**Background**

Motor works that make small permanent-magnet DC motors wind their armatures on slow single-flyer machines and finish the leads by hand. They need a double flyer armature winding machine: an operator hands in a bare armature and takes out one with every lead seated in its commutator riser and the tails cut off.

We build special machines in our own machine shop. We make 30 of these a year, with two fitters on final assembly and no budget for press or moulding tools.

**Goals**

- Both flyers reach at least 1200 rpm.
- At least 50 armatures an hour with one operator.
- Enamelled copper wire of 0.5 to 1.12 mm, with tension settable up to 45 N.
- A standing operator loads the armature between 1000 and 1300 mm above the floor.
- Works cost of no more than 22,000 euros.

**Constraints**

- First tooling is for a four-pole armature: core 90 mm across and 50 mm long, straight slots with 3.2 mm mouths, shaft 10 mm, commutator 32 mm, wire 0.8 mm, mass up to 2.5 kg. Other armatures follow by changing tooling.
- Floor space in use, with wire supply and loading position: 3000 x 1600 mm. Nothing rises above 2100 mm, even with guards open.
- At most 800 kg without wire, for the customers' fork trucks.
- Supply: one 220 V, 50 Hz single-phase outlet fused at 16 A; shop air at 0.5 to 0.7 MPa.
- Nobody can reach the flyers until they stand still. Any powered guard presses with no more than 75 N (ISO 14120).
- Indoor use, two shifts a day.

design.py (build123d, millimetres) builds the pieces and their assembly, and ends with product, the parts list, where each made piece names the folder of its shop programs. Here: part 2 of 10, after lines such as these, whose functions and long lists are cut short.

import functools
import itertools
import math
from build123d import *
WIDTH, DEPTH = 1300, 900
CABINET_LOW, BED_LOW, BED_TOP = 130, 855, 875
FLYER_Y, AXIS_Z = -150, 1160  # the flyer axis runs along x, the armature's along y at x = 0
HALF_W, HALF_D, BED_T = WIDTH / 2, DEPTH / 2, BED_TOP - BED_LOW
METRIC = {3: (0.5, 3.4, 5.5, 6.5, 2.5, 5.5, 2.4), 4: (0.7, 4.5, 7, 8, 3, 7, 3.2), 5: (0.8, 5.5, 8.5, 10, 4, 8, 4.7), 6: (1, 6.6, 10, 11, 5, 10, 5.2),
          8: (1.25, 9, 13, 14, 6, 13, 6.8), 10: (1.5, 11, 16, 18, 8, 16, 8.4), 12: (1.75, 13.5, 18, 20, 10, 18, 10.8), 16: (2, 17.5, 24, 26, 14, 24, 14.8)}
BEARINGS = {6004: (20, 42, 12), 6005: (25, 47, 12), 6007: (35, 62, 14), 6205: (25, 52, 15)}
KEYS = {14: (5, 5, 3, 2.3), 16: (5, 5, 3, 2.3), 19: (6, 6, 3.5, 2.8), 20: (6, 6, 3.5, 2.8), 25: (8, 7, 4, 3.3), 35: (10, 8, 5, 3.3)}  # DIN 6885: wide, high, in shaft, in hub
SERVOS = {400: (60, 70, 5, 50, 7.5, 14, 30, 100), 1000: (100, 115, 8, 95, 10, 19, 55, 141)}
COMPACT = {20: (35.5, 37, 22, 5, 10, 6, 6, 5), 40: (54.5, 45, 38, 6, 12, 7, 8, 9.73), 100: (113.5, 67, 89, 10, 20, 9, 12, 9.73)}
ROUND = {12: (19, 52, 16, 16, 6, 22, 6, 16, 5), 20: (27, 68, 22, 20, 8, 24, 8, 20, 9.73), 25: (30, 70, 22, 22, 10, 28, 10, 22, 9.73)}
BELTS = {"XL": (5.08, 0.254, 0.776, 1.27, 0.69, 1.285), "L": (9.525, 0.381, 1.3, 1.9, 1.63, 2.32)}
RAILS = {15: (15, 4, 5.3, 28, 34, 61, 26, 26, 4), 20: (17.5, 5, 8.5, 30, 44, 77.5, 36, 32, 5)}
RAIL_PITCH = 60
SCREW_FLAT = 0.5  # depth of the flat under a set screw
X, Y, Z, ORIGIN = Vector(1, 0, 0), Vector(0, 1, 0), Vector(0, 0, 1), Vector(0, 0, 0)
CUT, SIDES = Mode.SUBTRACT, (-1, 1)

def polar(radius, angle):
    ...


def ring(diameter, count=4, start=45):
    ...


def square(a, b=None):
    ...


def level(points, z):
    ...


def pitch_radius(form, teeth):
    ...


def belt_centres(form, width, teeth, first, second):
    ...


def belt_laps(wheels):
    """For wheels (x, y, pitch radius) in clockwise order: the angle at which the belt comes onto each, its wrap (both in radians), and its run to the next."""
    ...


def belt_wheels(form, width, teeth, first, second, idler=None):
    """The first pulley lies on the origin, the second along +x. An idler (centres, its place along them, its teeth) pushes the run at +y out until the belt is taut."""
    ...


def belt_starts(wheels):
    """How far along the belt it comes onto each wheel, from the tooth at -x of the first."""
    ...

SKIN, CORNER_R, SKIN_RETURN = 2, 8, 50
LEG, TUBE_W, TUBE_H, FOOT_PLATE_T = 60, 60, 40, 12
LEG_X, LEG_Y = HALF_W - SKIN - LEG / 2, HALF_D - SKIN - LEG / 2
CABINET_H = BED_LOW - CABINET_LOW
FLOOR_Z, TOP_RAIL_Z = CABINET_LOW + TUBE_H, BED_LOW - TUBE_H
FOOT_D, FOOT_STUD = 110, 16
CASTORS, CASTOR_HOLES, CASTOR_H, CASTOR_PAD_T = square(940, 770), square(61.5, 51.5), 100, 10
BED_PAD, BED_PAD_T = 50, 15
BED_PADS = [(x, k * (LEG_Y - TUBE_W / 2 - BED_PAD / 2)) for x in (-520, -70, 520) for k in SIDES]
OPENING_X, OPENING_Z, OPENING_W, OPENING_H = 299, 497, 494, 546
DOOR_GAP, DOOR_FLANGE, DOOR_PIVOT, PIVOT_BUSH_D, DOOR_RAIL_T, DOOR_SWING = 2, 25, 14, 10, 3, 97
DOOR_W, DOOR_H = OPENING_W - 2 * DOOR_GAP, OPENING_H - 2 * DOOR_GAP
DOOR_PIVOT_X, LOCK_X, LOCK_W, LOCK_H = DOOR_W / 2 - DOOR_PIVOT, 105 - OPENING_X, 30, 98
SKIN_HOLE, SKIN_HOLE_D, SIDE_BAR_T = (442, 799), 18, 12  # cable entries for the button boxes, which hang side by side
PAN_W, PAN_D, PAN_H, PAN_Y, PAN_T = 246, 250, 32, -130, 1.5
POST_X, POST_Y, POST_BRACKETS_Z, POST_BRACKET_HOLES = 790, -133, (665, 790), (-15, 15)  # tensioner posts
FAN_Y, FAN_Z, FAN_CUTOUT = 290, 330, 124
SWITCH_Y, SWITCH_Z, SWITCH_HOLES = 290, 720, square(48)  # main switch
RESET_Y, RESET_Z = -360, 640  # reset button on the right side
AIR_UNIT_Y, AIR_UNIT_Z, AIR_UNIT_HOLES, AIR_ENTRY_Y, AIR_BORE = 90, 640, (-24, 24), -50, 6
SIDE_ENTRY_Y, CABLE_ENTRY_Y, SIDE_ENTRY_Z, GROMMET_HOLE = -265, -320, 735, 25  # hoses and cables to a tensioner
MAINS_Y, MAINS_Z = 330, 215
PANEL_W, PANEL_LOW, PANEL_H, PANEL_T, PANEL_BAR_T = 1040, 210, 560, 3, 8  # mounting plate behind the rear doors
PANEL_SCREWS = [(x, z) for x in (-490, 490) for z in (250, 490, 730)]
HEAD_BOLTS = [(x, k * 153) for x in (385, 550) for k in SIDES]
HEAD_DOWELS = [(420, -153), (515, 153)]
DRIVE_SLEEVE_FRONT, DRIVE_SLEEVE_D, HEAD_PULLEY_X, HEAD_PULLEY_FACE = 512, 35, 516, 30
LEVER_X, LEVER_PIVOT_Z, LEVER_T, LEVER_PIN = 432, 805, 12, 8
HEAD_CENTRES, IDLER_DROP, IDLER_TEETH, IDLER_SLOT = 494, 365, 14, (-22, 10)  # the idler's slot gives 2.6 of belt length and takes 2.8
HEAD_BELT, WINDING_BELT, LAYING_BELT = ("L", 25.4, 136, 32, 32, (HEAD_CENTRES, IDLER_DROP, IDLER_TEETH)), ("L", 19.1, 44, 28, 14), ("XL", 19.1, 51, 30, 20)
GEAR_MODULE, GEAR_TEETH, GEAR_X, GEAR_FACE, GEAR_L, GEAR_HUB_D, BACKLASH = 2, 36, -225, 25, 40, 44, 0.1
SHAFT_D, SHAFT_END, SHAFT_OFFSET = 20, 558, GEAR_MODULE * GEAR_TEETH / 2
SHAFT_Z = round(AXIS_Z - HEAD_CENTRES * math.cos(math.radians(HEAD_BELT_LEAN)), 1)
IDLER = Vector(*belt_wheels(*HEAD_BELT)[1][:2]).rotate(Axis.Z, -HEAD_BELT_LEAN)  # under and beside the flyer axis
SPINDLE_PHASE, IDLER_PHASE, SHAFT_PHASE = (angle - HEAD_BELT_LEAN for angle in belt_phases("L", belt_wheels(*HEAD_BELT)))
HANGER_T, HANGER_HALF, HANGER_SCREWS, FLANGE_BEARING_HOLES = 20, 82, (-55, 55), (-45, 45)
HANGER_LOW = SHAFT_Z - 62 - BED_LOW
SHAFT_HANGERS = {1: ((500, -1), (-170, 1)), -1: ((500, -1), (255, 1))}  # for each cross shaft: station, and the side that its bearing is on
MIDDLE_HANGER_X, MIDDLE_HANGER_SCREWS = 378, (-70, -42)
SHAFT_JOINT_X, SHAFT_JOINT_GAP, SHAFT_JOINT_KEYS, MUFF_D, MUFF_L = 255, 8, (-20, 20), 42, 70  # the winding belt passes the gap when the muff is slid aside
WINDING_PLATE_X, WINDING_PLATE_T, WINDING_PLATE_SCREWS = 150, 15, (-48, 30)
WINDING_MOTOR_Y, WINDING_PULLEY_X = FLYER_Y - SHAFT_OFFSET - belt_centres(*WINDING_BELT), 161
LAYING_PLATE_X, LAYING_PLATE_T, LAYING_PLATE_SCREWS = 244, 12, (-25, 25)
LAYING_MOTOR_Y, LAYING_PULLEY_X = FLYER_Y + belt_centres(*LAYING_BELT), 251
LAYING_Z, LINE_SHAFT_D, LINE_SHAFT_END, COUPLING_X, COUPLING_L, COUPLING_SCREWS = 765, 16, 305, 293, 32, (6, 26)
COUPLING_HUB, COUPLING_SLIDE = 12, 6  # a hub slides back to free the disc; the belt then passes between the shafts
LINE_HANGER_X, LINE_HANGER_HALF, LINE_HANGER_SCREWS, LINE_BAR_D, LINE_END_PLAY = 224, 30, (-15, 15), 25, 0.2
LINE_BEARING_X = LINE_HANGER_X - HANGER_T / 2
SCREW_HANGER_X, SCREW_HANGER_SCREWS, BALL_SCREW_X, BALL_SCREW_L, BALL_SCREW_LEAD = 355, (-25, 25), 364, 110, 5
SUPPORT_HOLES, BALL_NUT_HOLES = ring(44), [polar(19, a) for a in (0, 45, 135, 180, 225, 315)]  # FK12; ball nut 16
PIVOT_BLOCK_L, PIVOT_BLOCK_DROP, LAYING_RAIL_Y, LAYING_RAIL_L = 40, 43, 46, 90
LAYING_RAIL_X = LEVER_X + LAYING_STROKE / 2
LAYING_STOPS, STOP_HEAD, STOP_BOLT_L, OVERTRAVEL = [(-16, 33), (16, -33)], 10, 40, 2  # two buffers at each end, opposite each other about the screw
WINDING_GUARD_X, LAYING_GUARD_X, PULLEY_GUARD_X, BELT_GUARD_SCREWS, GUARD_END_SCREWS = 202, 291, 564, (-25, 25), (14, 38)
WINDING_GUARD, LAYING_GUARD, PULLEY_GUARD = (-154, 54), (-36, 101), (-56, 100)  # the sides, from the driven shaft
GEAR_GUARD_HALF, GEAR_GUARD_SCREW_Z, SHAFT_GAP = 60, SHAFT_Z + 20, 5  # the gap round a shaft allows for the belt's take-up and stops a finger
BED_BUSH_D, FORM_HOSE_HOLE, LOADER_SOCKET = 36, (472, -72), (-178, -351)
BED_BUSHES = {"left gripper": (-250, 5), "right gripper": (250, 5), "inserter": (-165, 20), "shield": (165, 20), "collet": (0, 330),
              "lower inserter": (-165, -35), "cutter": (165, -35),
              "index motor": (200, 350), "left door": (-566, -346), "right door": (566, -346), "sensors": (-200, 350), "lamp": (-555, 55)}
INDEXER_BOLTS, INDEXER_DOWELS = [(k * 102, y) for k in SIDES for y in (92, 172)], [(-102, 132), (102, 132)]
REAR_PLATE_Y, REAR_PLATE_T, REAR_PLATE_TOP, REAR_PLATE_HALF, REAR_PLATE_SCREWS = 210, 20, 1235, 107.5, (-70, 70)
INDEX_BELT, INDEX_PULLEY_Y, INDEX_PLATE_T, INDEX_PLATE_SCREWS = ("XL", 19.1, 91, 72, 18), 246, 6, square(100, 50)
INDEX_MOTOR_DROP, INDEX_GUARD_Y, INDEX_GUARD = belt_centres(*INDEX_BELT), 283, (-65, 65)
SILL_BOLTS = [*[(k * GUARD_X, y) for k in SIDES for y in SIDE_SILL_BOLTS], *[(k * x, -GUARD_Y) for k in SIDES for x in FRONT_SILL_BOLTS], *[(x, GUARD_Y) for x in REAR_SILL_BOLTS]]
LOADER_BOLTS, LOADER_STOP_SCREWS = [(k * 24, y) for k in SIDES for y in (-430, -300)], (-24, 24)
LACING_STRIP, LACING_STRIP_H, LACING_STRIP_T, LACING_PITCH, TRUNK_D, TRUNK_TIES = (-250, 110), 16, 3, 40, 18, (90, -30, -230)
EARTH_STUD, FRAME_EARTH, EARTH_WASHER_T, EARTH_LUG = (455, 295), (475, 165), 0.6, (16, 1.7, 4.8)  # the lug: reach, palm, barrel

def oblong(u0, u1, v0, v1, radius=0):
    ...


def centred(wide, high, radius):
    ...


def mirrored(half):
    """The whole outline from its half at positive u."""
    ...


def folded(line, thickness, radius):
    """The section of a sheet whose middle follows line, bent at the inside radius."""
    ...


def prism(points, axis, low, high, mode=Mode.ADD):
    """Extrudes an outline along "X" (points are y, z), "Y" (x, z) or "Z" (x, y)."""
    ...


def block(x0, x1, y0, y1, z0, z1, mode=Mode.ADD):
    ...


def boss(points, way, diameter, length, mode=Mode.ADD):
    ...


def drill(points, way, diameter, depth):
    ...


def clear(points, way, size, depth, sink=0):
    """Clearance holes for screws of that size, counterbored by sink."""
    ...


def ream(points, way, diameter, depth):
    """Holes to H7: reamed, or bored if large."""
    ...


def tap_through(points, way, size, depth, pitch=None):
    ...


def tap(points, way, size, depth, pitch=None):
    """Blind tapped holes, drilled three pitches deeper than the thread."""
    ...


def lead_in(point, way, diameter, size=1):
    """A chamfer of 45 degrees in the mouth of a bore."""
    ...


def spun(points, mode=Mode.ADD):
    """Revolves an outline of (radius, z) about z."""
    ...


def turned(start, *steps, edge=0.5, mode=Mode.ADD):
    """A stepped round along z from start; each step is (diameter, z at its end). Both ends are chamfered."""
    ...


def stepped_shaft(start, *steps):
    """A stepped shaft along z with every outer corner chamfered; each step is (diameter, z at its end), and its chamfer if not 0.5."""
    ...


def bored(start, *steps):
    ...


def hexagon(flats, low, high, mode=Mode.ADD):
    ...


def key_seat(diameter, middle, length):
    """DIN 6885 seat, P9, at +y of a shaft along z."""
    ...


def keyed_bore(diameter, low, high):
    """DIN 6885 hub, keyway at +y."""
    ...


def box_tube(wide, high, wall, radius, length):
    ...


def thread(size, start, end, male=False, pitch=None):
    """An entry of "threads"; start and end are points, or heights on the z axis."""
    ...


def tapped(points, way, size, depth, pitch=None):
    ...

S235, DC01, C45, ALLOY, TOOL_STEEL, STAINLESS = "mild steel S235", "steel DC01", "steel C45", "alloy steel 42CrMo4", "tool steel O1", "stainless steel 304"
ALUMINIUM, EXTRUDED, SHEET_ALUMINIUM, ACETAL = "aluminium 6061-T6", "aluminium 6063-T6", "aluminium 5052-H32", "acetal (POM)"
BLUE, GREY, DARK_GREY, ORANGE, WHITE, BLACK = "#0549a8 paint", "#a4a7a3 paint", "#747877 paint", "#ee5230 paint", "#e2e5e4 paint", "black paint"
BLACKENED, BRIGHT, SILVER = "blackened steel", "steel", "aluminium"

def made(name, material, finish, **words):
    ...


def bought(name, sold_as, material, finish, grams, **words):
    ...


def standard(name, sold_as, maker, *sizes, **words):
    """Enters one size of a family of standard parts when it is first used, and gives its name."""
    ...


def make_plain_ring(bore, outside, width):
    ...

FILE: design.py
def bearing_rings(number):
    bore, outside, width = BEARINGS[number]
    return (standard(f"Bearing {number} inner ring", f"BEARING {number}", make_plain_ring, bore, bore + 0.32 * (outside - bore), width),
            standard(f"Bearing {number} outer ring", f"BEARING {number}", make_plain_ring, bore + 0.34 * (outside - bore), outside, width))


def make_servo_case(watts):
    side, circle, screw, spigot, flange, shaft, _, length = SERVOS[watts]
    with BuildPart() as p:
        prism(oblong(-side / 2, side / 2, -side / 2, side / 2, side / 15), "Z", 20 - length, 0)
        with Locations((0, 0, -flange)):
            with PolarLocations(circle / 2 - screw, 4, 45):
                Box(side, side, length, align=(Align.MIN, Align.CENTER, Align.MAX), mode=CUT)  # room for the screws
        turned(-length, (0.85 * side, 0), (spigot, 3), edge=0)  # encoder cover and spigot
        clear(level(ring(circle), 0), -Z, screw, flange)
        for z in (30 - length, 55 - length):
            block(-9, 9, 0, side / 2 + 9, z - 8, z + 8)  # encoder and power sockets
        bored(25 - length, (shaft + 0.2, 3))
    return p.part


def make_servo_shaft(watts):
    shaft, reach, length = SERVOS[watts][5:]
    wide, high, deep, _ = KEYS[shaft]
    with BuildPart() as p:
        turned(26 - length, (shaft, reach))
        block(-wide / 2, wide / 2, 0, shaft / 2 + high - deep, 0.35 * reach, reach - 2)
    return p.part


def servo(watts):
    sold_as, grams = f"servo motor 220 V {watts} W 3000 rpm with batteryless multi-turn absolute encoder, flange {SERVOS[watts][0]}", {400: (1131, 169), 1000: (3132, 468)}[watts]
    return (standard(f"Servo {watts} W case", sold_as, make_servo_case, watts, material="aluminium and steel", finish=BLACK, grams=grams[0]),
            standard(f"Servo {watts} W shaft", sold_as, make_servo_shaft, watts, material=C45, finish=BRIGHT, grams=grams[1]))


def compact_ports(bore, stroke):
    return [(0, -COMPACT[bore][0] / 2, z) for z in (-8, 8 - COMPACT[bore][1] - stroke)]


def make_compact_body(bore, stroke, knob):
    """The front face lies on z = 0, the ports at -y; knob is the height of a stroke adjuster on the rear face."""
    side, dead, holes, screw, rod, _, _, port = COMPACT[bore]
    length = dead + stroke
    with BuildPart() as p:
        prism(oblong(-side / 2, side / 2, -side / 2, side / 2, side / 10), "Z", -length, 0)
        with Locations((0, 0, -length / 2)):
            with PolarLocations(side / 2, 3, 0, 270):
                Box(7, 5.2, length - 20, mode=CUT)  # sensor grooves
        drill(level(square(holes), 0), -Z, screw, 16)
        drill(level(square(holes), -length), Z, screw, 16)
        drill(compact_ports(bore, stroke), Y, port, 7)
        bored(16 - length, (bore, 16 - length + stroke + 10), (rod + 0.1, 0))
        if knob:
            spun([(0, -length), (17, -length), (17, -length - knob, 14), (0, -length - knob)])
    return p.part


def make_compact_rod(bore, stroke):
    _, dead, _, _, rod, shoulder, screw, _ = COMPACT[bore]
    with BuildPart() as p:
        turned(16 - dead - stroke, (bore - 0.1, 26 - dead - stroke), (rod, shoulder))
        drill([(0, 0, shoulder)], -Z, screw, screw + 6)
    return p.part


def compact_cylinder(name, bore, stroke, grams, knob=0):
    _, dead, holes, screw, _, shoulder, rod_screw, port = COMPACT[bore]
    sold_as = f"air cylinder ISO 21287, bore {bore}, stroke {stroke}, magnetic piston" + ", adjustable stroke" * bool(knob)
    threads = tapped(level(square(holes), 0), -Z, screw, 16) + tapped(level(square(holes), -dead - stroke), Z, screw, 16) + tapped(compact_ports(bore, stroke), Y, port, 7, 0.8 if port == 5 else 0.907)
    return (standard(f"{name} cylinder body", sold_as, make_compact_body, bore, stroke, knob, material=EXTRUDED, finish=SILVER, grams=grams[0], threads=threads),
            standard(f"{name} cylinder rod", sold_as, make_compact_rod, bore, stroke, material=STAINLESS, finish="chrome", grams=grams[1], threads=[thread(rod_screw, shoulder, shoulder - rod_screw - 6)]))


def stock_cylinder(bore, stroke):
    """The two sizes that serve in several places."""
    return compact_cylinder(f"Compact {bore}x{stroke}", bore, stroke, {20: (153, 33), 40: (370, 55)}[bore])


def round_ports(bore, stroke):
    return [(0, 1 - ROUND[bore][0] / 2, z) for z in (-8, 8 - ROUND[bore][1] - stroke)]


def make_round_body(bore, stroke):
    """The shoulder lies on z = 0, the ports at -y."""
    cap, dead, nose, nose_length, rod, _, _, _, port = ROUND[bore]
    length = dead + stroke
    with BuildPart() as p:
        turned(-length, (cap, 18 - length), (bore + 1.5, -18), (cap, 0), (nose, nose_length))
        bored(20 - length, (bore, 30 - dead), (rod + 0.1, nose_length))
        drill(round_ports(bore, stroke), -Y, port + 5, 2)
        drill(round_ports(bore, stroke), Y, port, 5 if port == 5 else 7)
    return p.part


def make_round_rod(bore, stroke):
    _, dead, _, _, rod, reach, _, screw_length, _ = ROUND[bore]
    with BuildPart() as p:
        turned(20 - dead - stroke, (bore - 0.1, 30 - dead - stroke), (rod, reach + screw_length))
    return p.part


def round_cylinder(name, bore, stroke, grams, finish="stainless steel"):
    _, _, nose, nose_length, _, reach, screw, screw_length, port = ROUND[bore]
    sold_as = f"air cylinder ISO 6432, bore {bore}, stroke {stroke}, magnetic piston"
    threads = [thread(nose, 0, nose_length, True, 1.5), *tapped(round_ports(bore, stroke), Y, port, *((5, 0.8) if port == 5 else (7, 0.907)))]
    return (standard(f"{name} cylinder body", sold_as, make_round_body, bore, stroke, material=STAINLESS, finish=finish, grams=grams[0], threads=threads),
            standard(f"{name} cylinder rod", sold_as, make_round_rod, bore, stroke, material=STAINLESS, finish="chrome", grams=grams[1],
                     threads=[thread(screw, reach, reach + screw_length, True, 1.25 if screw == 10 else None)]))


def rail_holes(length):
    count = int((length - 15) // RAIL_PITCH) + 1
    return [(k - (count - 1) / 2) * RAIL_PITCH for k in range(count)]


def rail_section(size, play=0):
    half, high = size / 2 + play, RAILS[size][0]
    return mirrored([(half, 0), (half, 0.3 * high), (half - 2.5, 0.45 * high), (half - 2.5, 0.6 * high), (half, 0.75 * high), (half, high + play)])


def make_rail(size, length):
    high, screw, sink = RAILS[size][:3]
    with BuildPart() as p:
        prism(rail_section(size), "X", -length / 2, length / 2)
        clear([(x, 0, high) for x in rail_holes(length)], -Z, screw, high, sink)
    return p.part


def make_carriage(size):
    top, wide, length, along, across, screw = RAILS[size][3:]
    with BuildPart() as p:
        block(-length / 2, length / 2, 1 - wide / 2, wide / 2 - 1, 4.5, top - 1)  # end caps with wipers
        block(12 - length / 2, length / 2 - 12, -wide / 2, wide / 2, 4.5, top)
        prism(rail_section(size, 0.04), "X", -length / 2, length / 2, CUT)
        drill(level(square(along, across), top), -Z, screw, 7)
    return p.part


def profile_rail(size, length):
    top, _, _, along, across, screw = RAILS[size][3:]
    sold_as = f"profile rail and carriage {size}, standard, {length} long"
    return (standard(f"Rail {size}", sold_as, make_rail, size, length, material="bearing steel", finish="ground steel", grams=round(length * size * 0.105)),
            standard(f"Carriage {size}", sold_as, make_carriage, size, material="bearing steel", finish="ground steel", grams={15: 180, 20: 300}[size],
                     threads=tapped(level(square(along, across), top), -Z, screw, 7)))


def make_belt(form, width, teeth, *pulleys):
    """The first pulley turns about z, the second lies along +x."""
    pitch, land, back, high, tip, root = BELTS[form]
    wheels = belt_wheels(form, width, teeth, *pulleys)
    laps = list(zip(belt_starts(wheels), wheels, belt_laps(wheels)))

    def along(s, out):
        s = (s - laps[0][0]) % (teeth * pitch) + laps[0][0]
        start, (x, y, r), (comes, wrap, _) = max(lap for lap in laps if lap[0] <= s)
        angle, straight = math.degrees(comes - min((s - start) / r, wrap)), max(s - start - r * wrap, 0)
        return Vector(x, y) + Vector(*polar(r + out, angle)) + Vector(*polar(straight, angle - 90))

    arcs = [[along(start + k * r * wrap / 2, back) for k in range(3)] for start, (_, _, r), (_, wrap, _) in laps]
    inside = [along(k * pitch + s, -land - deep) for k in range(teeth) for s, deep in ((-root, 0), (-tip, high), (tip, high), (root, 0))]
    with BuildPart() as p:
        with BuildLine() as outside:
            for arc, following in zip(arcs, arcs[1:] + arcs[:1]):
                ThreePointArc(*arc)
                Line(arc[-1], following[0])
        extrude(Pos(0, 0, -width / 2) * Face(outside.wire(), [Wire.make_polygon(inside)]), amount=width, dir=Z)
    return p.part


def toothed_rim(form, teeth, face, phase):
    """A flanged rim from z = 0 to face, with a groove at phase."""
    _, land, _, high, tip, root = BELTS[form]
    radius = pitch_radius(form, teeth) - land
    with BuildSketch(Plane.XY.offset(1.5), mode=Mode.PRIVATE) as section:
        Circle(radius)
        with PolarLocations(radius, teeth, phase):
            Polygon((-high - 0.2, -tip - 0.1), (0.2, -root - 0.3), (0.2, root + 0.3), (-high - 0.2, tip + 0.1), align=None, mode=CUT)
    extrude(section.sketch, amount=face - 3, dir=Z)
    boss([(0, 0, 0), (0, 0, face - 1.5)], Z, round(2 * radius + 6), 1.5)


def make_pulley(form, teeth, face, length, bore, hub, screw, phase):
    """The hub follows the rim; the keyway at +y, the set screw at +x."""
    with BuildPart() as p:
        toothed_rim(form, teeth, face, phase)
        if hub:
            boss([(0, 0, face)], Z, hub, length - face)
        keyed_bore(bore, 0, length)
        if screw:
            drill([(0, 0, (face + length) / 2)], X, screw, hub)
    return p.part


def pulley(name, form, teeth, face, length, bore, hub, screw, phase):
    threads = {"threads": tapped([(bore / 2, 0, (face + length) / 2)], X, screw, (hub - bore) / 2)} if screw else {}
    return standard(name, f"timing pulley {form}, {teeth} teeth, bore {bore}, keyway", make_pulley, form, teeth, face, length, bore, hub, screw, phase, material=ALUMINIUM, finish=SILVER, **threads)


def belt(name, form, width, teeth, *pulleys):
    return standard(name, f"timing belt {form}, {width} wide, endless, {teeth * BELTS[form][0]:.1f} long, {teeth} teeth", make_belt, form, width, teeth, *pulleys,
                    material="rubber", finish="black rubber", flexible=True)


# ---- Cabinet
@made("Frame leg", S235, BLUE)
def make_frame_leg():
    with BuildPart() as p:
        box_tube(LEG, LEG, 4, CORNER_R, CABINET_H - FOOT_PLATE_T)
    return p.part


def frame_tube(length, wide=TUBE_W):
    with BuildPart() as p:
        box_tube(wide, TUBE_H, 3, 5, length)
        drill([(wide / 2, 0, 40)], -X, 4, 4)  # vent for welding
    return p.part


@made("Long frame rail", S235, BLUE)
def make_long_frame_rail():
    return frame_tube(2 * LEG_X - LEG)


@made("Short frame rail", S235, BLUE)
def make_short_frame_rail():
    return frame_tube(2 * LEG_Y - LEG)


@made("Mullion", S235, BLUE)
def make_mullion():
    return frame_tube(TOP_RAIL_Z - FLOOR_Z, 100)  # the locks' cams catch behind it


def pad(wide, long, thick, radius, holes, diameter, hole=drill):
    with BuildPart() as p:
        prism(oblong(-wide / 2, wide / 2, -long / 2, long / 2, radius), "Z", 0, thick)
        hole(level(holes, 0), Z, diameter, thick)
    return p.part


@made("Foot plate", S235, BLUE)
def make_foot_plate():
    return pad(LEG, LEG, FOOT_PLATE_T, CORNER_R, [(0, 0)], FOOT_STUD, tap_through)


@made("Castor pad", S235, BLUE)
def make_castor_pad():
    return pad(100, 90, CASTOR_PAD_T, 5, CASTOR_HOLES, 8, tap_through)


@made("Bed pad", S235, BLUE)
def make_bed_pad():
    return pad(BED_PAD, BED_PAD, BED_PAD_T, 2, [(0, 0)], 10, tap_through)


@made("Side bar", S235, BLUE)
def make_side_bar():
    return pad(60, TOP_RAIL_Z - FLOOR_Z, SIDE_BAR_T, 0, [(x, z - (TOP_RAIL_Z + FLOOR_Z) / 2) for x in POST_BRACKET_HOLES for z in POST_BRACKETS_Z], 9)


@made("Panel bar", S235, BLUE)
def make_panel_bar():
    return pad(40, TOP_RAIL_Z - FLOOR_Z - SKIN, PANEL_BAR_T, 0, [(0, z - (TOP_RAIL_Z + FLOOR_Z + SKIN) / 2) for x, z in PANEL_SCREWS if x > 0], 6, tap_through)


@made("Lacing strip", S235, BLUE)
def make_lacing_strip():
    """Hangs from a side rail by its top edge, which lies on z = 0; the trunk's ties pass its slots."""
    front, rear = LACING_STRIP
    with BuildPart() as p:
        prism([(front, 0), (front, -LACING_STRIP_H, 5), (rear, -LACING_STRIP_H, 5), (rear, 0)], "X", -LACING_STRIP_T / 2, LACING_STRIP_T / 2)
        with BuildSketch(Plane.YZ):
            with Locations(((front + rear) / 2, -LACING_STRIP_H / 2 + 2)):
                with GridLocations(LACING_PITCH, 0, (rear - front) // LACING_PITCH, 1):
                    SlotOverall(10, 4)
        extrude(amount=LACING_STRIP_T, both=True, mode=CUT)
    return p.part


@made("Cabinet floor", DC01, BLUE)
def make_cabinet_floor():
    x, y = LEG_X - LEG / 2 - 4, LEG_Y - LEG / 2 - 4
    with BuildPart() as p:
        prism(mirrored([(x, -y - 18), (x, -y, 2), (x + 18, -y), (x + 18, y), (x, y, 2), (x, y + 18)]), "Z", 0, SKIN)
        clear([(*FRAME_EARTH, 0)], Z, 5, SKIN)
    return p.part


@made("Door skin", DC01, BLUE)
def make_door_skin():
    """Front or rear of the cabinet, wrapped round the legs; its face lies on y = 0."""
    x, z = HALF_W - SKIN / 2, OPENING_Z - CABINET_LOW
    with BuildPart() as p:
        prism(folded([(-x, SKIN_RETURN), (-x, SKIN / 2), (x, SKIN / 2), (x, SKIN_RETURN)], SKIN, CORNER_R), "Z", 0, CABINET_H)
        for side in SIDES:
            prism(oblong(side * OPENING_X - OPENING_W / 2, side * OPENING_X + OPENING_W / 2, z - OPENING_H / 2, z + OPENING_H / 2, 2), "Y", 0, SKIN, CUT)
        drill([(side * SKIN_HOLE[0], 0, SKIN_HOLE[1] - CABINET_LOW) for side in SIDES], Y, SKIN_HOLE_D, SKIN)
    return p.part


def side_skin(holes):
    """x is the machine's y and y its height over the floor; holes are (points, diameter)."""
    entries = [(y, SIDE_ENTRY_Z) for y in (SIDE_ENTRY_Y, CABLE_ENTRY_Y)]
    with BuildPart() as p:
        block(SKIN_RETURN - HALF_D, HALF_D - SKIN_RETURN, CABINET_LOW, BED_LOW, 0, SKIN)
        block(FAN_Y - FAN_CUTOUT / 2, FAN_Y + FAN_CUTOUT / 2, FAN_Z - FAN_CUTOUT / 2, FAN_Z + FAN_CUTOUT / 2, 0, SKIN, CUT)
        for points, diameter in [(entries, GROMMET_HOLE), ([(POST_Y + y, z) for y in POST_BRACKET_HOLES for z in POST_BRACKETS_Z], 10), *holes]:
            drill(level(points, 0), Z, diameter, SKIN)
    return p.part


@made("Left skin", DC01, BLUE)
def make_left_skin():
    return side_skin([([(AIR_UNIT_Y, AIR_UNIT_Z + z) for z in AIR_UNIT_HOLES], 5.5), ([(AIR_ENTRY_Y, AIR_UNIT_Z)], GROMMET_HOLE)])


@made("Right skin", DC01, BLUE)
def make_right_skin():
    return side_skin([([(SWITCH_Y + y, SWITCH_Z + z) for y, z in SWITCH_HOLES], 4.5), ([(SWITCH_Y, SWITCH_Z)], 12), ([(MAINS_Y, MAINS_Z)], 20.3), ([(RESET_Y, RESET_Z)], 22.3)])


@made("Door rail", DC01, BLUE)
def make_door_rail():
    """Welded behind the skin above and below an opening: it carries the pivot, and its tab stops the door."""
    with BuildPart() as p:
        block(-OPENING_W / 2, OPENING_W / 2, SKIN, DOOR_FLANGE, -DOOR_RAIL_T, 0)
        block(-154, 154, DOOR_FLANGE - 5, DOOR_FLANGE, -DOOR_RAIL_T, 0, CUT)  # bend reliefs
        prism(folded([(SKIN, -DOOR_RAIL_T / 2), (DOOR_FLANGE + DOOR_RAIL_T / 2, -DOOR_RAIL_T / 2), (DOOR_FLANGE + DOOR_RAIL_T / 2, 15)], DOOR_RAIL_T, 2), "X", -150, 150)
        tap_through([(side * DOOR_PIVOT_X, DOOR_PIVOT, 0) for side in SIDES], -Z, 6, DOOR_RAIL_T)
    return p.part


def pan(wide, high, deep, thick):
    """A sheet pan with open corners: its face on y = 0, its four flanges toward +y."""
    for axis, across, along in (("Z", wide, high), ("X", high, wide)):
        line = [(thick / 2 - across / 2, deep), (thick / 2 - across / 2, thick / 2), (across / 2 - thick / 2, thick / 2), (across / 2 - thick / 2, deep)]
        prism(folded(line if axis == "Z" else [p[::-1] for p in line], thick, thick), axis, 2 * thick - along / 2, along / 2 - 2 * thick)


@made("Cabinet door", DC01, BLUE)
def make_cabinet_door():
    with BuildPart() as p:
        pan(DOOR_W, DOOR_H, DOOR_FLANGE, SKIN)
        drill([(DOOR_PIVOT_X, DOOR_PIVOT, -DOOR_H / 2)], Z, PIVOT_BUSH_D, DOOR_H)
        prism(oblong(LOCK_X - 12, LOCK_X + 12, -43, 43, 12), "Y", 0, SKIN, CUT)
    return p.part


@bought("Door lock body", "flush panel lock 30 x 98 with key, cam and fixing clip", "zinc", "#c9ced2 paint", 120)
def make_door_lock_body():
    with BuildPart() as p:
        prism(oblong(-LOCK_W / 2, LOCK_W / 2, -LOCK_H / 2, LOCK_H / 2, LOCK_W / 2), "Y", -5, 0)
        chamfer(p.faces().sort_by(Axis.Y)[0].edges(), 1.5)
        prism(oblong(-12, 12, -43, 43, 12), "Y", 0, 18)
        prism(oblong(-9, 9, -8, 42, 9), "Y", -5, -4, CUT)  # lift-up handle
        drill([(0, -5, -24)], Y, 15, 1.5)  # key button
        block(-1.5, 1.5, -5, 3, -29, -19, CUT)
        drill([(0, 18, 0)], -Y, 10.1, 16)
    return p.part


@bought("Door lock cam", "flush panel lock 30 x 98 with key, cam and fixing clip", S235, "zinc steel", 35)
def make_door_lock_cam():
    with BuildPart() as p:
        prism(folded([(9, 19.5), (-24, 19.5), (-24, SKIN + TUBE_H + 1.5), (-64, SKIN + TUBE_H + 1.5)], 3, 1), "Z", -9, 9)
        boss([(0, 3, 0)], Y, 10, 16)
    return p.part


@bought("Pivot bush", "slit clip bearing for 2 mm sheet, bore 8, hole 10, flange 16 x 1.8", "PA6", "white plastic", 0.5)
def make_pivot_bush():
    """The door's edge lies on z = 0; the flange carries the door's weight."""
    r, flange = PIVOT_BUSH_D / 2, DOOR_GAP - 0.2
    with BuildPart() as p:
        spun([(4.1, flange), (8, flange), (8, 0), (r, 0), (r, -SKIN), (r + 0.4, -SKIN), (r - 0.2, -SKIN - 0.8), (4.1, -SKIN - 0.8)])
        block(0, 8, -1.3, 1.3, -2 * SKIN, DOOR_GAP, CUT)
    return p.part


@bought("Levelling foot", "levelling foot M16 x 150, base 110", S235, "chrome", 900, threads=[thread(FOOT_STUD, 40, 180, True)])
def make_levelling_foot():
    with BuildPart() as p:
        spun([(0, 0), (FOOT_D / 2, 0), (FOOT_D / 2, 8, 4), (20, 20, 10), (FOOT_STUD / 2, 20), (FOOT_STUD / 2, 180), (0, 180)])
        hexagon(24, 20, 34)
        drill(level(ring(76, 2, 20), 0), Z, 11, 20)  # for floor anchors
    return p.part


@bought("Castor fork", "swivel castor, top plate 77 x 67, 75 x 32 nylon, 200 kg", S235, BLACKENED, 420)
def make_castor_fork():
    with BuildPart() as p:
        prism(oblong(-38.5, 38.5, -33.5, 33.5, 6), "Z", -3, 0)
        turned(-16, (52, -3), edge=0)
        prism([(-22, -16), (22, -16), (46, 25 - CASTOR_H, 8), (14, 25 - CASTOR_H, 8)], "Y", -19, 19)
        block(-40, 60, -16.1, 16.1, -CASTOR_H, -20, CUT)
        boss([(30, -19, 37.5 - CASTOR_H)], Y, 10, 38)
        drill(level(CASTOR_HOLES, 0), -Z, 8.4, 3)
    return p.part


@bought("Castor wheel", "swivel castor, top plate 77 x 67, 75 x 32 nylon, 200 kg", "PA6", "black plastic", 150)
def make_castor_wheel():
    with BuildPart() as p:
        spun([(5.05, -16), (37.5, -16, 5), (37.5, 16, 5), (5.05, 16)])
    return p.part


@made("Scrap pan", DC01, BLACK)
def make_scrap_pan():
    """Hangs by two rims in the bed's opening; the rims lie on z = 0."""
    x, y, low = (PAN_W - PAN_T) / 2, (PAN_D - PAN_T) / 2, PAN_T / 2 - PAN_H
    with BuildPart() as p:
        prism(folded([(-x - 13, PAN_T / 2), (-x, PAN_T / 2), (-x, low), (x, low), (x, PAN_T / 2), (x + 13, PAN_T / 2)], PAN_T, PAN_T), "Y", 2 * PAN_T - PAN_D / 2, PAN_D / 2 - 2 * PAN_T)
        prism(folded([(-y, 0), (-y, low), (y, low), (y, 0)], PAN_T, PAN_T), "X", 2 * PAN_T - PAN_W / 2, PAN_W / 2 - 2 * PAN_T)
    return p.part


# ---- Bed and the drives under it
def both_heads(points):
    """Points given by station and offset for the right head, and their like for the left, in the machine's frame."""
    return [(side * x, FLYER_Y + side * y) for side in SIDES for x, y in points]


def hanger_screws():
    shafts = [(side * x, FLYER_Y + y) for side in SIDES for x, _ in SHAFT_HANGERS[side] for y in HANGER_SCREWS]
    laying = [(SCREW_HANGER_X, y) for y in SCREW_HANGER_SCREWS] + [(LINE_HANGER_X, y) for y in LINE_HANGER_SCREWS]
    return shafts + [(MIDDLE_HANGER_X, FLYER_Y + y) for y in MIDDLE_HANGER_SCREWS] + both_heads(laying)


def bed_openings():
    """For the scrap pan, the two levers and the two belts."""
    return [oblong(-PAN_W / 2 - 2, PAN_W / 2 + 2, PAN_Y - PAN_D / 2 - 2, PAN_Y + PAN_D / 2 + 2, 6),
            *[oblong(x - 30, x + 30, y - 10, y + 10, 6) for x, y in both_heads([(LEVER_X + 2, 0)])],
            *[oblong(x - 17, x + 17, y - 70, y + 70, 6) for x, y in both_heads([(HEAD_PULLEY_X + HEAD_PULLEY_FACE / 2, -11)])]]


def bed_slots():
    """Counterbored slots take up the motor belts: each outline with the height of its floor."""
    return [(oblong(x - r, x + r, round(y + s) - r - 4, round(y + s) + r + 4, r), low)
            for x, y, screws, size in ((WINDING_PLATE_X, WINDING_MOTOR_Y, WINDING_PLATE_SCREWS, 8), (LAYING_PLATE_X, LAYING_MOTOR_Y, LAYING_PLATE_SCREWS, 6))
            for s in screws for r, low in ((METRIC[size][3] / 2, BED_T - size - 1), (METRIC[size][1] / 2, 0))]


@made("Bed plate", S235, "#4e5356 paint")
def make_bed_plate():
    with BuildPart() as p:
        prism(centred(WIDTH, DEPTH, 3), "Z", 0, BED_T)
        for opening in bed_openings():
            prism(opening, "Z", 0, BED_T, CUT)
        for slot, floor in bed_slots():
            prism(slot, "Z", floor, BED_T, CUT)
        drill(level(both_heads([FORM_HOSE_HOLE]), 0), Z, 25, BED_T)  # hoses and switch leads of the form cylinders
        drill(level(BED_BUSHES.values(), 0), Z, BED_BUSH_D, BED_T)
        tap_through(level([LOADER_SOCKET], 0), Z, 12, BED_T, 1)
        clear(level(BED_PADS + hanger_screws(), BED_T), -Z, 10, BED_T, 11)
        rails = both_heads([(LAYING_RAIL_X + x, k * LAYING_RAIL_Y) for x in rail_holes(LAYING_RAIL_L) for k in SIDES])
        tap(level(rails, 0), Z, 4, 10)
        for points, size in ((both_heads(HEAD_BOLTS), 12), (INDEXER_BOLTS, 10), (LOADER_BOLTS + SILL_BOLTS, 8)):
            tap_through(level(points, 0), Z, size, BED_T)
        ream(level(both_heads(HEAD_DOWELS) + INDEXER_DOWELS, 0), Z, 8, BED_T)
    return p.part  # lifted by eye bolts in the heads' M12 holes


@bought("Bed bush", "snap-in cable bush, hole 36, bore 28", "rubber", "black rubber", 10)
def make_bed_bush():
    with BuildPart() as p:
        turned(BED_LOW - BED_TOP, (BED_BUSH_D, 0), (48, 4), edge=1)
        bored(BED_LOW - BED_TOP, (28, 4))
    return p.part


@bought("Loader socket", "feed-through for M8 sensor plugs, 3 poles, body thread M12 x 1", "brass C360", "nickel", 20, threads=[thread(12, -BED_T, 0, True, 1)])
def make_loader_socket():
    with BuildPart() as p:
        turned(-BED_T - 8, (8, -BED_T), (12, 0), (8, 13))
        hexagon(14, 0, 5)
    return p.part


def hanger(half, low, thick, screws, size):
    """A plate that hangs from the bed by screws in its top edge, which lies on z = 0."""
    prism([(-half, 0), (-half, low, 5), (half, low, 5), (half, 0)], "X", -thick / 2, thick / 2)
    tap([(0, y, 0) for y in screws], -Z, size, size + 15)


def flange_bearing_seat():
    drill([(-HANGER_T / 2, -SHAFT_OFFSET, SHAFT_Z - BED_LOW)], X, 24, HANGER_T)
    tap_through([(-HANGER_T / 2, -SHAFT_OFFSET, SHAFT_Z - BED_LOW + z) for z in FLANGE_BEARING_HOLES], X, 10, HANGER_T)  # UCFL 204 frame


def bearing_hanger():
    hanger(HANGER_HALF, HANGER_LOW, HANGER_T, HANGER_SCREWS, 10)
    flange_bearing_seat()


def stop_bolt_holes():
    tap_through([(-HANGER_T / 2, y, LAYING_Z - BED_LOW + z) for y, z in LAYING_STOPS], X, 8, HANGER_T)


@bought("Stop bolt", f"stop bolt M8 x {STOP_BOLT_L}, class 10.9, with a polyurethane buffer 15 x 5, 90 Shore A", ALLOY, BLACKENED, 22, threads=[thread(8, -STOP_HEAD, -STOP_HEAD - STOP_BOLT_L, True)])
def make_stop_bolt():
    """The cap's face lies on z = 0."""
    with BuildPart() as p:
        turned(-STOP_HEAD - STOP_BOLT_L, (8, -STOP_HEAD / 2), (15, 0), edge=1)
        hexagon(METRIC[8][5], -STOP_HEAD, -STOP_HEAD / 2)
    return p.part


@made("Shaft hanger", S235, BLACKENED)
def make_shaft_hanger():
    """Also the back of the spindle belt's guard; the belt's idler is set in its slot."""
    (slack, tight), z, r = (round(IDLER.Y) + end for end in IDLER_SLOT), round(AXIS_Z - IDLER.X - BED_LOW, 1), METRIC[10][1] / 2
    with BuildPart() as p:
        bearing_hanger()
        stop_bolt_holes()
        tap([(0, y - SHAFT_OFFSET, HANGER_LOW) for y in BELT_GUARD_SCREWS], Z, 5, 10)
        prism(oblong(slack - r, tight + r, z - r, z + r, r), "X", -HANGER_T / 2, HANGER_T / 2, CUT)
    return p.part


BELT_IDLER, IDLER_COLLAR = f"toothed idler L, {IDLER_TEETH} teeth, on two sealed ball bearings, stud M10", HEAD_PULLEY_X - SHAFT_HANGERS[1][0][0] - HANGER_T / 2

@bought("Idler stud", BELT_IDLER, C45, BLACKENED, 75, threads=[thread(10, -33, -15, True)])
def make_idler_stud():
    with BuildPart() as p:
        turned(-33, (10, 0), (22, IDLER_COLLAR - 0.1), (15, IDLER_COLLAR + HEAD_PULLEY_FACE + 0.1), (20, IDLER_COLLAR + HEAD_PULLEY_FACE + 4))
        hexagon(8, IDLER_COLLAR + HEAD_PULLEY_FACE - 2, IDLER_COLLAR + HEAD_PULLEY_FACE + 4, CUT)
    return p.part


@bought("Idler wheel", BELT_IDLER, ALUMINIUM, SILVER, 110)
def make_idler_wheel():
    with BuildPart() as p:
        toothed_rim("L", IDLER_TEETH, HEAD_PULLEY_FACE, IDLER_PHASE)
        bored(0, (15.04, HEAD_PULLEY_FACE))
    return p.part


@made("Gear hanger", S235, BLACKENED)
def make_gear_hanger():
    with BuildPart() as p:
        bearing_hanger()
        prism(oblong(-19, 19, LAYING_Z - BED_LOW - 19, 20, 19), "X", -HANGER_T / 2, HANGER_T / 2, CUT)  # passes the line shaft
        for side in SIDES:
            tap([(0, side * HANGER_HALF, GEAR_GUARD_SCREW_Z - BED_LOW)], Y * -side, 5, 12)
    return p.part


GEAR_HANGERS_X = [side * SHAFT_HANGERS[side][1][0] for side in SIDES]


@made("Gear guard", DC01, BLACK)
def make_gear_guard():
    """One of two channels that meet round the gears, between their hangers; the mesh lies on x."""
    half, y, z = (GEAR_HANGERS_X[1] - GEAR_HANGERS_X[0]) / 2, HANGER_HALF + PAN_T / 2, GEAR_GUARD_HALF
    inside, screw = half - HANGER_T / 2 - 0.5, GEAR_GUARD_SCREW_Z - SHAFT_Z
    with BuildPart() as p:
        prism(folded([(0.5, -z), (y, -z), (y, z), (0.5, z)], PAN_T, PAN_T), "X", -inside, inside)
        prism(oblong(-half - HANGER_T / 2, half + HANGER_T / 2, screw - 25, screw + 25, 5), "Y", HANGER_HALF, HANGER_HALF + PAN_T)  # ears
        clear([(side * half, HANGER_HALF, screw) for side in SIDES], Y, 5, PAN_T)
    return p.part


@made("Middle hanger", S235, BLACKENED)
def make_middle_hanger():
    """Passes beside the ball screw and carries the right cross shaft next to its coupling."""
    z = SHAFT_Z - BED_LOW
    with BuildPart() as p:
        prism([(-HANGER_HALF, 0), (-HANGER_HALF, HANGER_LOW, 5), (-4, HANGER_LOW, 5), (-4, z + 55, 10), (-30, z + 85, 10), (-30, 0)], "X", -HANGER_T / 2, HANGER_T / 2)
        tap([(0, y, 0) for y in MIDDLE_HANGER_SCREWS], -Z, 10, 25)
        flange_bearing_seat()
    return p.part


@made("Line hanger", S235, BLACKENED)
def make_line_hanger():
    """The two hangers' shoulders face each other and locate the line shaft."""
    z = LAYING_Z - BED_LOW
    with BuildPart() as p:
        hanger(LINE_HANGER_HALF, z - LINE_HANGER_HALF, HANGER_T, LINE_HANGER_SCREWS, 10)
        ream([(-HANGER_T / 2, 0, z)], X, BEARINGS[6004][1], BEARINGS[6004][2] + LINE_END_PLAY / 2)  # housing seat 6004
        lead_in((-HANGER_T / 2, 0, z), X, BEARINGS[6004][1], 0.5)
        drill([(-HANGER_T / 2, 0, z)], X, 37, HANGER_T)
    return p.part


@made("Screw hanger", S235, BLACKENED)
def make_screw_hanger():
    z = LAYING_Z - BED_LOW
    with BuildPart() as p:
        hanger(40, z - PIVOT_BLOCK_DROP, HANGER_T, SCREW_HANGER_SCREWS, 10)
        stop_bolt_holes()
        ream([(-HANGER_T / 2, 0, z)], X, 36, HANGER_T)  # FK 12 mount
        tap_through([(-HANGER_T / 2, u, z + v) for u, v in SUPPORT_HOLES], X, 4, HANGER_T)
    return p.part


def motor_plate_edge(watts):
    """How far a motor plate reaches round the motor's axis, and where the belt guard's screws stand in its lower edge."""
    return SERVOS[watts][0] / 2 + 10, [side * SERVOS[watts][0] / 4 for side in SIDES]


def motor_hanger(watts, height, thick, screws, size, shaft_y, shaft, end, end_screws=()):
    """The motor's axis lies at y = 0. A wing reaches round the driven shaft to end, and is the back of the belt's guard."""
    (circle, screw, spigot), (half, guard_screws) = SERVOS[watts][1:4], motor_plate_edge(watts)
    near = math.copysign(half, end)
    with BuildPart() as p:
        prism([(-near, 0), (-near, height - half, 5), (end, height - half, 5), (end, height + half, 5), (near, height + half, 10), (near, 0)], "X", -thick / 2, thick / 2)
        tap([(0, y, 0) for y in screws], -Z, size, size + 15)
        tap([(0, y, height - half) for y in (*guard_screws, *end_screws)], Z, 5, 10)
        drill([(-thick / 2, shaft_y, height)], X, shaft + 2 * SHAFT_GAP, thick)
        ream([(-thick / 2, 0, height)], X, spigot, thick)
        lead_in((-thick / 2, 0, height), X, spigot, 0.5)
        tap_through([(-thick / 2, u, height + v) for u, v in ring(circle)], X, screw, thick)
    return p.part


@made("Winding motor plate", S235, BLACKENED)
def make_winding_motor_plate():
    shaft_y = round(belt_centres(*WINDING_BELT))
    return motor_hanger(1000, SHAFT_Z - BED_LOW, WINDING_PLATE_T, WINDING_PLATE_SCREWS, 8, shaft_y, SHAFT_D, shaft_y + WINDING_GUARD[1],
                        [belt_centres(*WINDING_BELT) + y for y in GUARD_END_SCREWS])


@made("Laying motor plate", S235, BLACKENED)
def make_laying_motor_plate():
    shaft_y = -round(belt_centres(*LAYING_BELT), 1)
    return motor_hanger(400, LAYING_Z - BED_LOW, LAYING_PLATE_T, LAYING_PLATE_SCREWS, 6, shaft_y, LINE_SHAFT_D, shaft_y + LAYING_GUARD[0])  # servo 60 input


# A belt guard's seat on a plate's edge: the plate's middle behind the guard's face, its thickness, the screws' middle beside the driven shaft, the edge beyond it, the screws
GUARD_SEATS = {
    "Winding belt guard": (WINDING_GUARD_X - WINDING_PLATE_X, WINDING_PLATE_T, -belt_centres(*WINDING_BELT), *motor_plate_edge(1000)),
    "Winding guard end": (WINDING_GUARD_X - WINDING_PLATE_X, WINDING_PLATE_T, 0, motor_plate_edge(1000)[0], GUARD_END_SCREWS),
    "Laying belt guard": (LAYING_GUARD_X - LAYING_PLATE_X, LAYING_PLATE_T, belt_centres(*LAYING_BELT), *motor_plate_edge(400)),
    "Spindle belt guard": (PULLEY_GUARD_X - SHAFT_HANGERS[1][0][0], HANGER_T, 0, SHAFT_Z - BED_LOW - HANGER_LOW, BELT_GUARD_SCREWS),
    "Index belt guard": (INDEX_GUARD_Y - REAR_PLATE_Y - REAR_PLATE_T / 2, REAR_PLATE_T, 0, REAR_PLATE_TOP - AXIS_Z, BELT_GUARD_SCREWS),
}


def belt_guard_screws(name):
    behind, _, middle, edge, screws = GUARD_SEATS[name]
    return [(middle + x, behind, -edge - PAN_T) for x in screws]


def belt_guard(name, sides, rise, hole=0, gap=1, half=0, slot=0):
    """A pan with its face on y = 0, whose flanges end gap short of the plate behind it.
    The driven shaft lies on y. If it passes the face by a hole, the pan is closed all round; if not, it is open at +z.
    half keeps one side of a pan that parts at the shaft; a slot lets an open one be drawn off past a rod."""
    (behind, thick, _, edge, _), (left, right) = GUARD_SEATS[name], sides
    face, end, deep = PAN_T / 2, -edge - PAN_T / 2, behind - thick / 2 - gap
    top = [(deep, rise + face), (face, rise + face)] if hole else [(face, rise)]
    with BuildPart() as p:
        prism(folded([(left, deep), (left, face), (right, face), (right, deep)], PAN_T, PAN_T), "Z", PAN_T - edge, rise - PAN_T * bool(hole))
        prism(folded([*top, (face, end), (behind + thick / 2, end)], PAN_T, PAN_T), "X", left + 1.5 * PAN_T, right - 1.5 * PAN_T)
        clear(belt_guard_screws(name), Z, 5, PAN_T)
        if hole:
            drill([ORIGIN], Y, hole, PAN_T)
        if half:
            split(bisect_by=Plane(X * (half * 0.25), z_dir=X * half))
        if slot:
            prism(oblong(-slot / 2, slot / 2, -slot, rise + slot, slot / 2), "Y", 0, PAN_T, CUT)
    return p.part


@made("Winding belt guard", DC01, BLACK)
def make_winding_belt_guard():
    return belt_guard("Winding belt guard", WINDING_GUARD, motor_plate_edge(1000)[0], SHAFT_D + 2 * SHAFT_GAP, half=-1)


@made("Winding guard end", DC01, BLACK)
def make_winding_guard_end():
    return belt_guard("Winding guard end", WINDING_GUARD, motor_plate_edge(1000)[0], SHAFT_D + 2 * SHAFT_GAP, half=1)


@made("Laying belt guard", DC01, BLACK)
def make_laying_belt_guard():
    return belt_guard("Laying belt guard", LAYING_GUARD, motor_plate_edge(400)[0], LINE_SHAFT_D + 2 * SHAFT_GAP)


@made("Spindle belt guard", DC01, BLACK)
def make_spindle_belt_guard():
    return belt_guard("Spindle belt guard", PULLEY_GUARD, BED_LOW - SHAFT_Z - 4)


@made("Index belt guard", DC01, BLACK)
def make_index_belt_guard():
    return belt_guard("Index belt guard", INDEX_GUARD, round(INDEX_MOTOR_DROP) + 60, gap=INDEX_PLATE_T + 1, slot=11.5)


def cross_shaft_keys(side):
    """Where a cross shaft starts, and the stations of its keys."""
    start = GEAR_X if side > 0 else -GEAR_X - GEAR_FACE
    return start, [start + 18, HEAD_PULLEY_X + 20] + [WINDING_PULLEY_X + 17, *(SHAFT_JOINT_X + x for x in SHAFT_JOINT_KEYS)] * (side > 0)


# each length of cross shaft: its side, first and last station
CROSS_SHAFTS = {"Long cross shaft": (1, cross_shaft_keys(1)[0], SHAFT_JOINT_X - SHAFT_JOINT_GAP / 2), "Cross shaft end": (1, SHAFT_JOINT_X + SHAFT_JOINT_GAP / 2, SHAFT_END),
                "Short cross shaft": (-1, cross_shaft_keys(-1)[0], SHAFT_END)}


def cross_shaft_seats(name):
    """A shaft's length, and the middles of its key seats."""
    side, start, end = CROSS_SHAFTS[name]
    return end - start, [x - start for x in cross_shaft_keys(side)[1] if start < x < end]


def cross_shaft(name):
    length, seats = cross_shaft_seats(name)
    with BuildPart() as p:
        turned(0, (SHAFT_D, length), edge=1)
        for z in seats:
            key_seat(SHAFT_D, z, 25)
    return p.part


@made("Long cross shaft", C45, BRIGHT)
def make_long_cross_shaft():
    return cross_shaft("Long cross shaft")


@made("Cross shaft end", C45, BRIGHT)
def make_cross_shaft_end():
    return cross_shaft("Cross shaft end")


@made("Short cross shaft", C45, BRIGHT)
def make_short_cross_shaft():
    return cross_shaft("Short cross shaft")


MUFF_SCREWS = [(6, -15, z) for z in (-27, -12, 12, 27)]


@bought("Muff coupling", "rigid clamp coupling 42 x 70, slit, bore 20 with keyway, four screws M5", C45, BLACKENED, 540, threads=tapped([(-1, y, z) for _, y, z in MUFF_SCREWS], -X, 5, 12))
def make_muff_coupling():
    with BuildPart() as p:
        turned(-MUFF_L / 2, (MUFF_D, MUFF_L / 2), edge=1)
        keyed_bore(SHAFT_D, -MUFF_L / 2, MUFF_L / 2)
        block(-1, 1, -MUFF_D, 0, -MUFF_L / 2, MUFF_L / 2, CUT)
        drill(MUFF_SCREWS, X, 9, MUFF_D)
        clear(MUFF_SCREWS, -X, 5, 6)
        drill(MUFF_SCREWS, -X, 5, MUFF_D)
    return p.part


def toothed(module, teeth, backlash, phase=0, tip=None, root=None):
    """A section with involute teeth of 20 degrees; tip and root are radii, if not the standard's."""
    pitch = module * teeth / 2
    base, root, tip = pitch * math.cos(math.radians(20)), root or pitch - 1.25 * module, tip or pitch + module

    def half_tooth(radius):
        at_pitch, here = math.radians(20), math.acos(min(base / radius, 1))
        return math.degrees((math.pi * module / 2 - backlash) / (2 * pitch) + math.tan(at_pitch) - at_pitch - math.tan(here) + here)

    with BuildSketch(mode=Mode.PRIVATE) as section:
        with BuildLine():
            for middle in [phase + k * 360 / teeth for k in range(teeth)]:
                for side in SIDES:
                    if root < base:
                        Line(*[polar(r, middle + side * half_tooth(r)) for r in (root, base)])
                    ThreePointArc(*[polar(r, middle + side * half_tooth(r)) for r in (max(root, base), pitch, tip)])
                ThreePointArc(*[polar(tip, middle + k * half_tooth(tip)) for k in (-1, 0, 1)])
                Line(polar(root, middle + half_tooth(root)), polar(root, middle + 360 / teeth - half_tooth(root)))
        make_face()
    return section.sketch


def reversing_gear(phase, milled_keyway=False):
    with BuildPart() as p:
        extrude(toothed(GEAR_MODULE, GEAR_TEETH, BACKLASH, phase), amount=GEAR_FACE)
        turned(GEAR_FACE - 2, (GEAR_HUB_D, GEAR_L), edge=1)
        keyed_bore(SHAFT_D, 0, GEAR_L)
        if milled_keyway:
            drill([(0, SHAFT_D / 2 + KEYS[SHAFT_D][3], 0)], Z, KEYS[SHAFT_D][0], GEAR_L)
        lead_in((0, 0, GEAR_L), -Z, SHAFT_D)
        tap_through([(0, 0, (GEAR_FACE + GEAR_L) / 2)], X, 6, GEAR_HUB_D / 2)
    return p.part


@made("Steel gear", C45, BLACKENED)
def make_steel_gear():
    return reversing_gear(0)


@made("Nylon gear", "PA6 cast", "#e8e0c8 plastic")
def make_nylon_gear():
    return reversing_gear(180 / GEAR_TEETH, milled_keyway=True)


@bought("Flange bearing housing", "oval flange bearing unit UCFL204, shaft 20", "cast iron", "#2f5d50 paint", 360)
def make_flange_bearing_housing():
    with BuildPart() as p:
        prism([(72, 0, 11), (0, 33, 30), (-72, 0, 11), (0, -33, 30)], "Z", 0, 11)
        turned(11, (58, 25.5), edge=0)
        bored(0, (28.3, 25.5))
        drill([(x, 0, 0) for x in FLANGE_BEARING_HOLES], Z, 12, 11)
    return p.part


@bought("Flange bearing insert", "oval flange bearing unit UCFL204, shaft 20", "bearing steel", BRIGHT, 90, threads=tapped([(10, 0, 29.5)], X, 6, 4))
def make_flange_bearing_insert():
    with BuildPart() as p:
        spun(oblong(SHAFT_D / 2, 14.1, 2.3, 33.3))
        drill([(0, 0, 29.5)], X, 6, 15)
    return p.part


LINE_SHAFT_KEY, LINE_SHAFT_FLAT = (LINE_SHAFT_D, LAYING_PULLEY_X + 16, 16), COUPLING_X + 2


@made("Line shaft", C45, BRIGHT)
def make_line_shaft():
    seat, seat_end, neck = BEARINGS[6004][0], LINE_BEARING_X + BEARINGS[6004][2] + 1, COUPLING_X - COUPLING_SLIDE
    with BuildPart() as p:
        stepped_shaft(-LINE_SHAFT_END, (10, -neck), (LINE_SHAFT_D, -seat_end), (seat, -LINE_BEARING_X), (LINE_BAR_D, LINE_BEARING_X, 0.3),
                      (seat, seat_end), (LINE_SHAFT_D, neck), (10, LINE_SHAFT_END))  # shaft seats 6004, k5
        key_seat(*LINE_SHAFT_KEY)
        for side in SIDES:  # flats for the couplings' screws
            block(5 - SCREW_FLAT, 6, -5, 5, side * LINE_SHAFT_FLAT, side * LINE_SHAFT_END, CUT)
    return p.part


@bought("Shaft coupling", "Oldham coupling 25 x 32, 9 N m, bores 10, set screws", ALUMINIUM, SILVER, 35, threads=tapped([(5, 0, z) for z in COUPLING_SCREWS], X, 5, 7.5))
def make_shaft_coupling():
    with BuildPart() as p:
        turned(0, (25, COUPLING_HUB), (24, COUPLING_L - COUPLING_HUB), (25, COUPLING_L))  # two hubs and the sliding disc
        bored(0, (10, COUPLING_L))
        drill([(0, 0, z) for z in COUPLING_SCREWS], X, 5, 13)
    return p.part


SCREW_SUPPORT = "fixed screw support FK12, paired angular contact ball bearings with lock nut"


@bought("Screw support housing", SCREW_SUPPORT, C45, BLACKENED, 230)
def make_screw_support_housing():
    with BuildPart() as p:
        turned(-10, (54, 0), (36, 17), edge=0)
        block(-22, 22, -22, 22, -10, 17, Mode.INTERSECT)
        bored(-10, (19.1, -5.02), (21.1, 13.02), (19.1, 17))
        clear(level(SUPPORT_HOLES, -10), Z, 4, 10)
    return p.part


@bought("Screw support rings", SCREW_SUPPORT, "bearing steel", BRIGHT, 40, threads=[thread(12, 0, 9, pitch=1)])
def make_screw_support_rings():
    with BuildPart() as p:
        turned(0, (19, 7), (21, 25), (19, 31), edge=0)  # lock nut, inner rings, collar
        bored(0, (12, 31))
    return p.part


def make_ball_screw():
    with BuildPart() as p:
        turned(-51, (10, -36), (12, 0), (16, BALL_SCREW_L))
        block(-5, 5, -6, SCREW_FLAT - 5, -51, -39, CUT)
    return p.part


NUT_GREASE_WAY = Vector(*polar(1, -22.5))
NUT_GREASE_PORT = NUT_GREASE_WAY * 24 - Z * 5


@bought("Grease nipple", "grease nipple M6, DIN 71412 A, straight", "zinc steel", "zinc steel", 3.1, threads=[thread(6, -5.5, 0, True)])
def make_grease_nipple():
    with BuildPart() as p:
        spun([(0, -5.5), (2.4, -5.5), (3, -4.9), (3, 3), (2.45, 4.4), (2.45, 5.8), (3.25, 6.8), (3.25, 7.9), (1.6, 10.5), (1, 10.5), (1, 10), (0, 10)])
        prism(ring(7 / math.cos(math.pi / 6), 6, 30), "Z", 0, 3)
        with Locations((0, 0, 9.6)):
            Sphere(0.9)
        bored(-5.5, (2.5, 3))
    return p.part
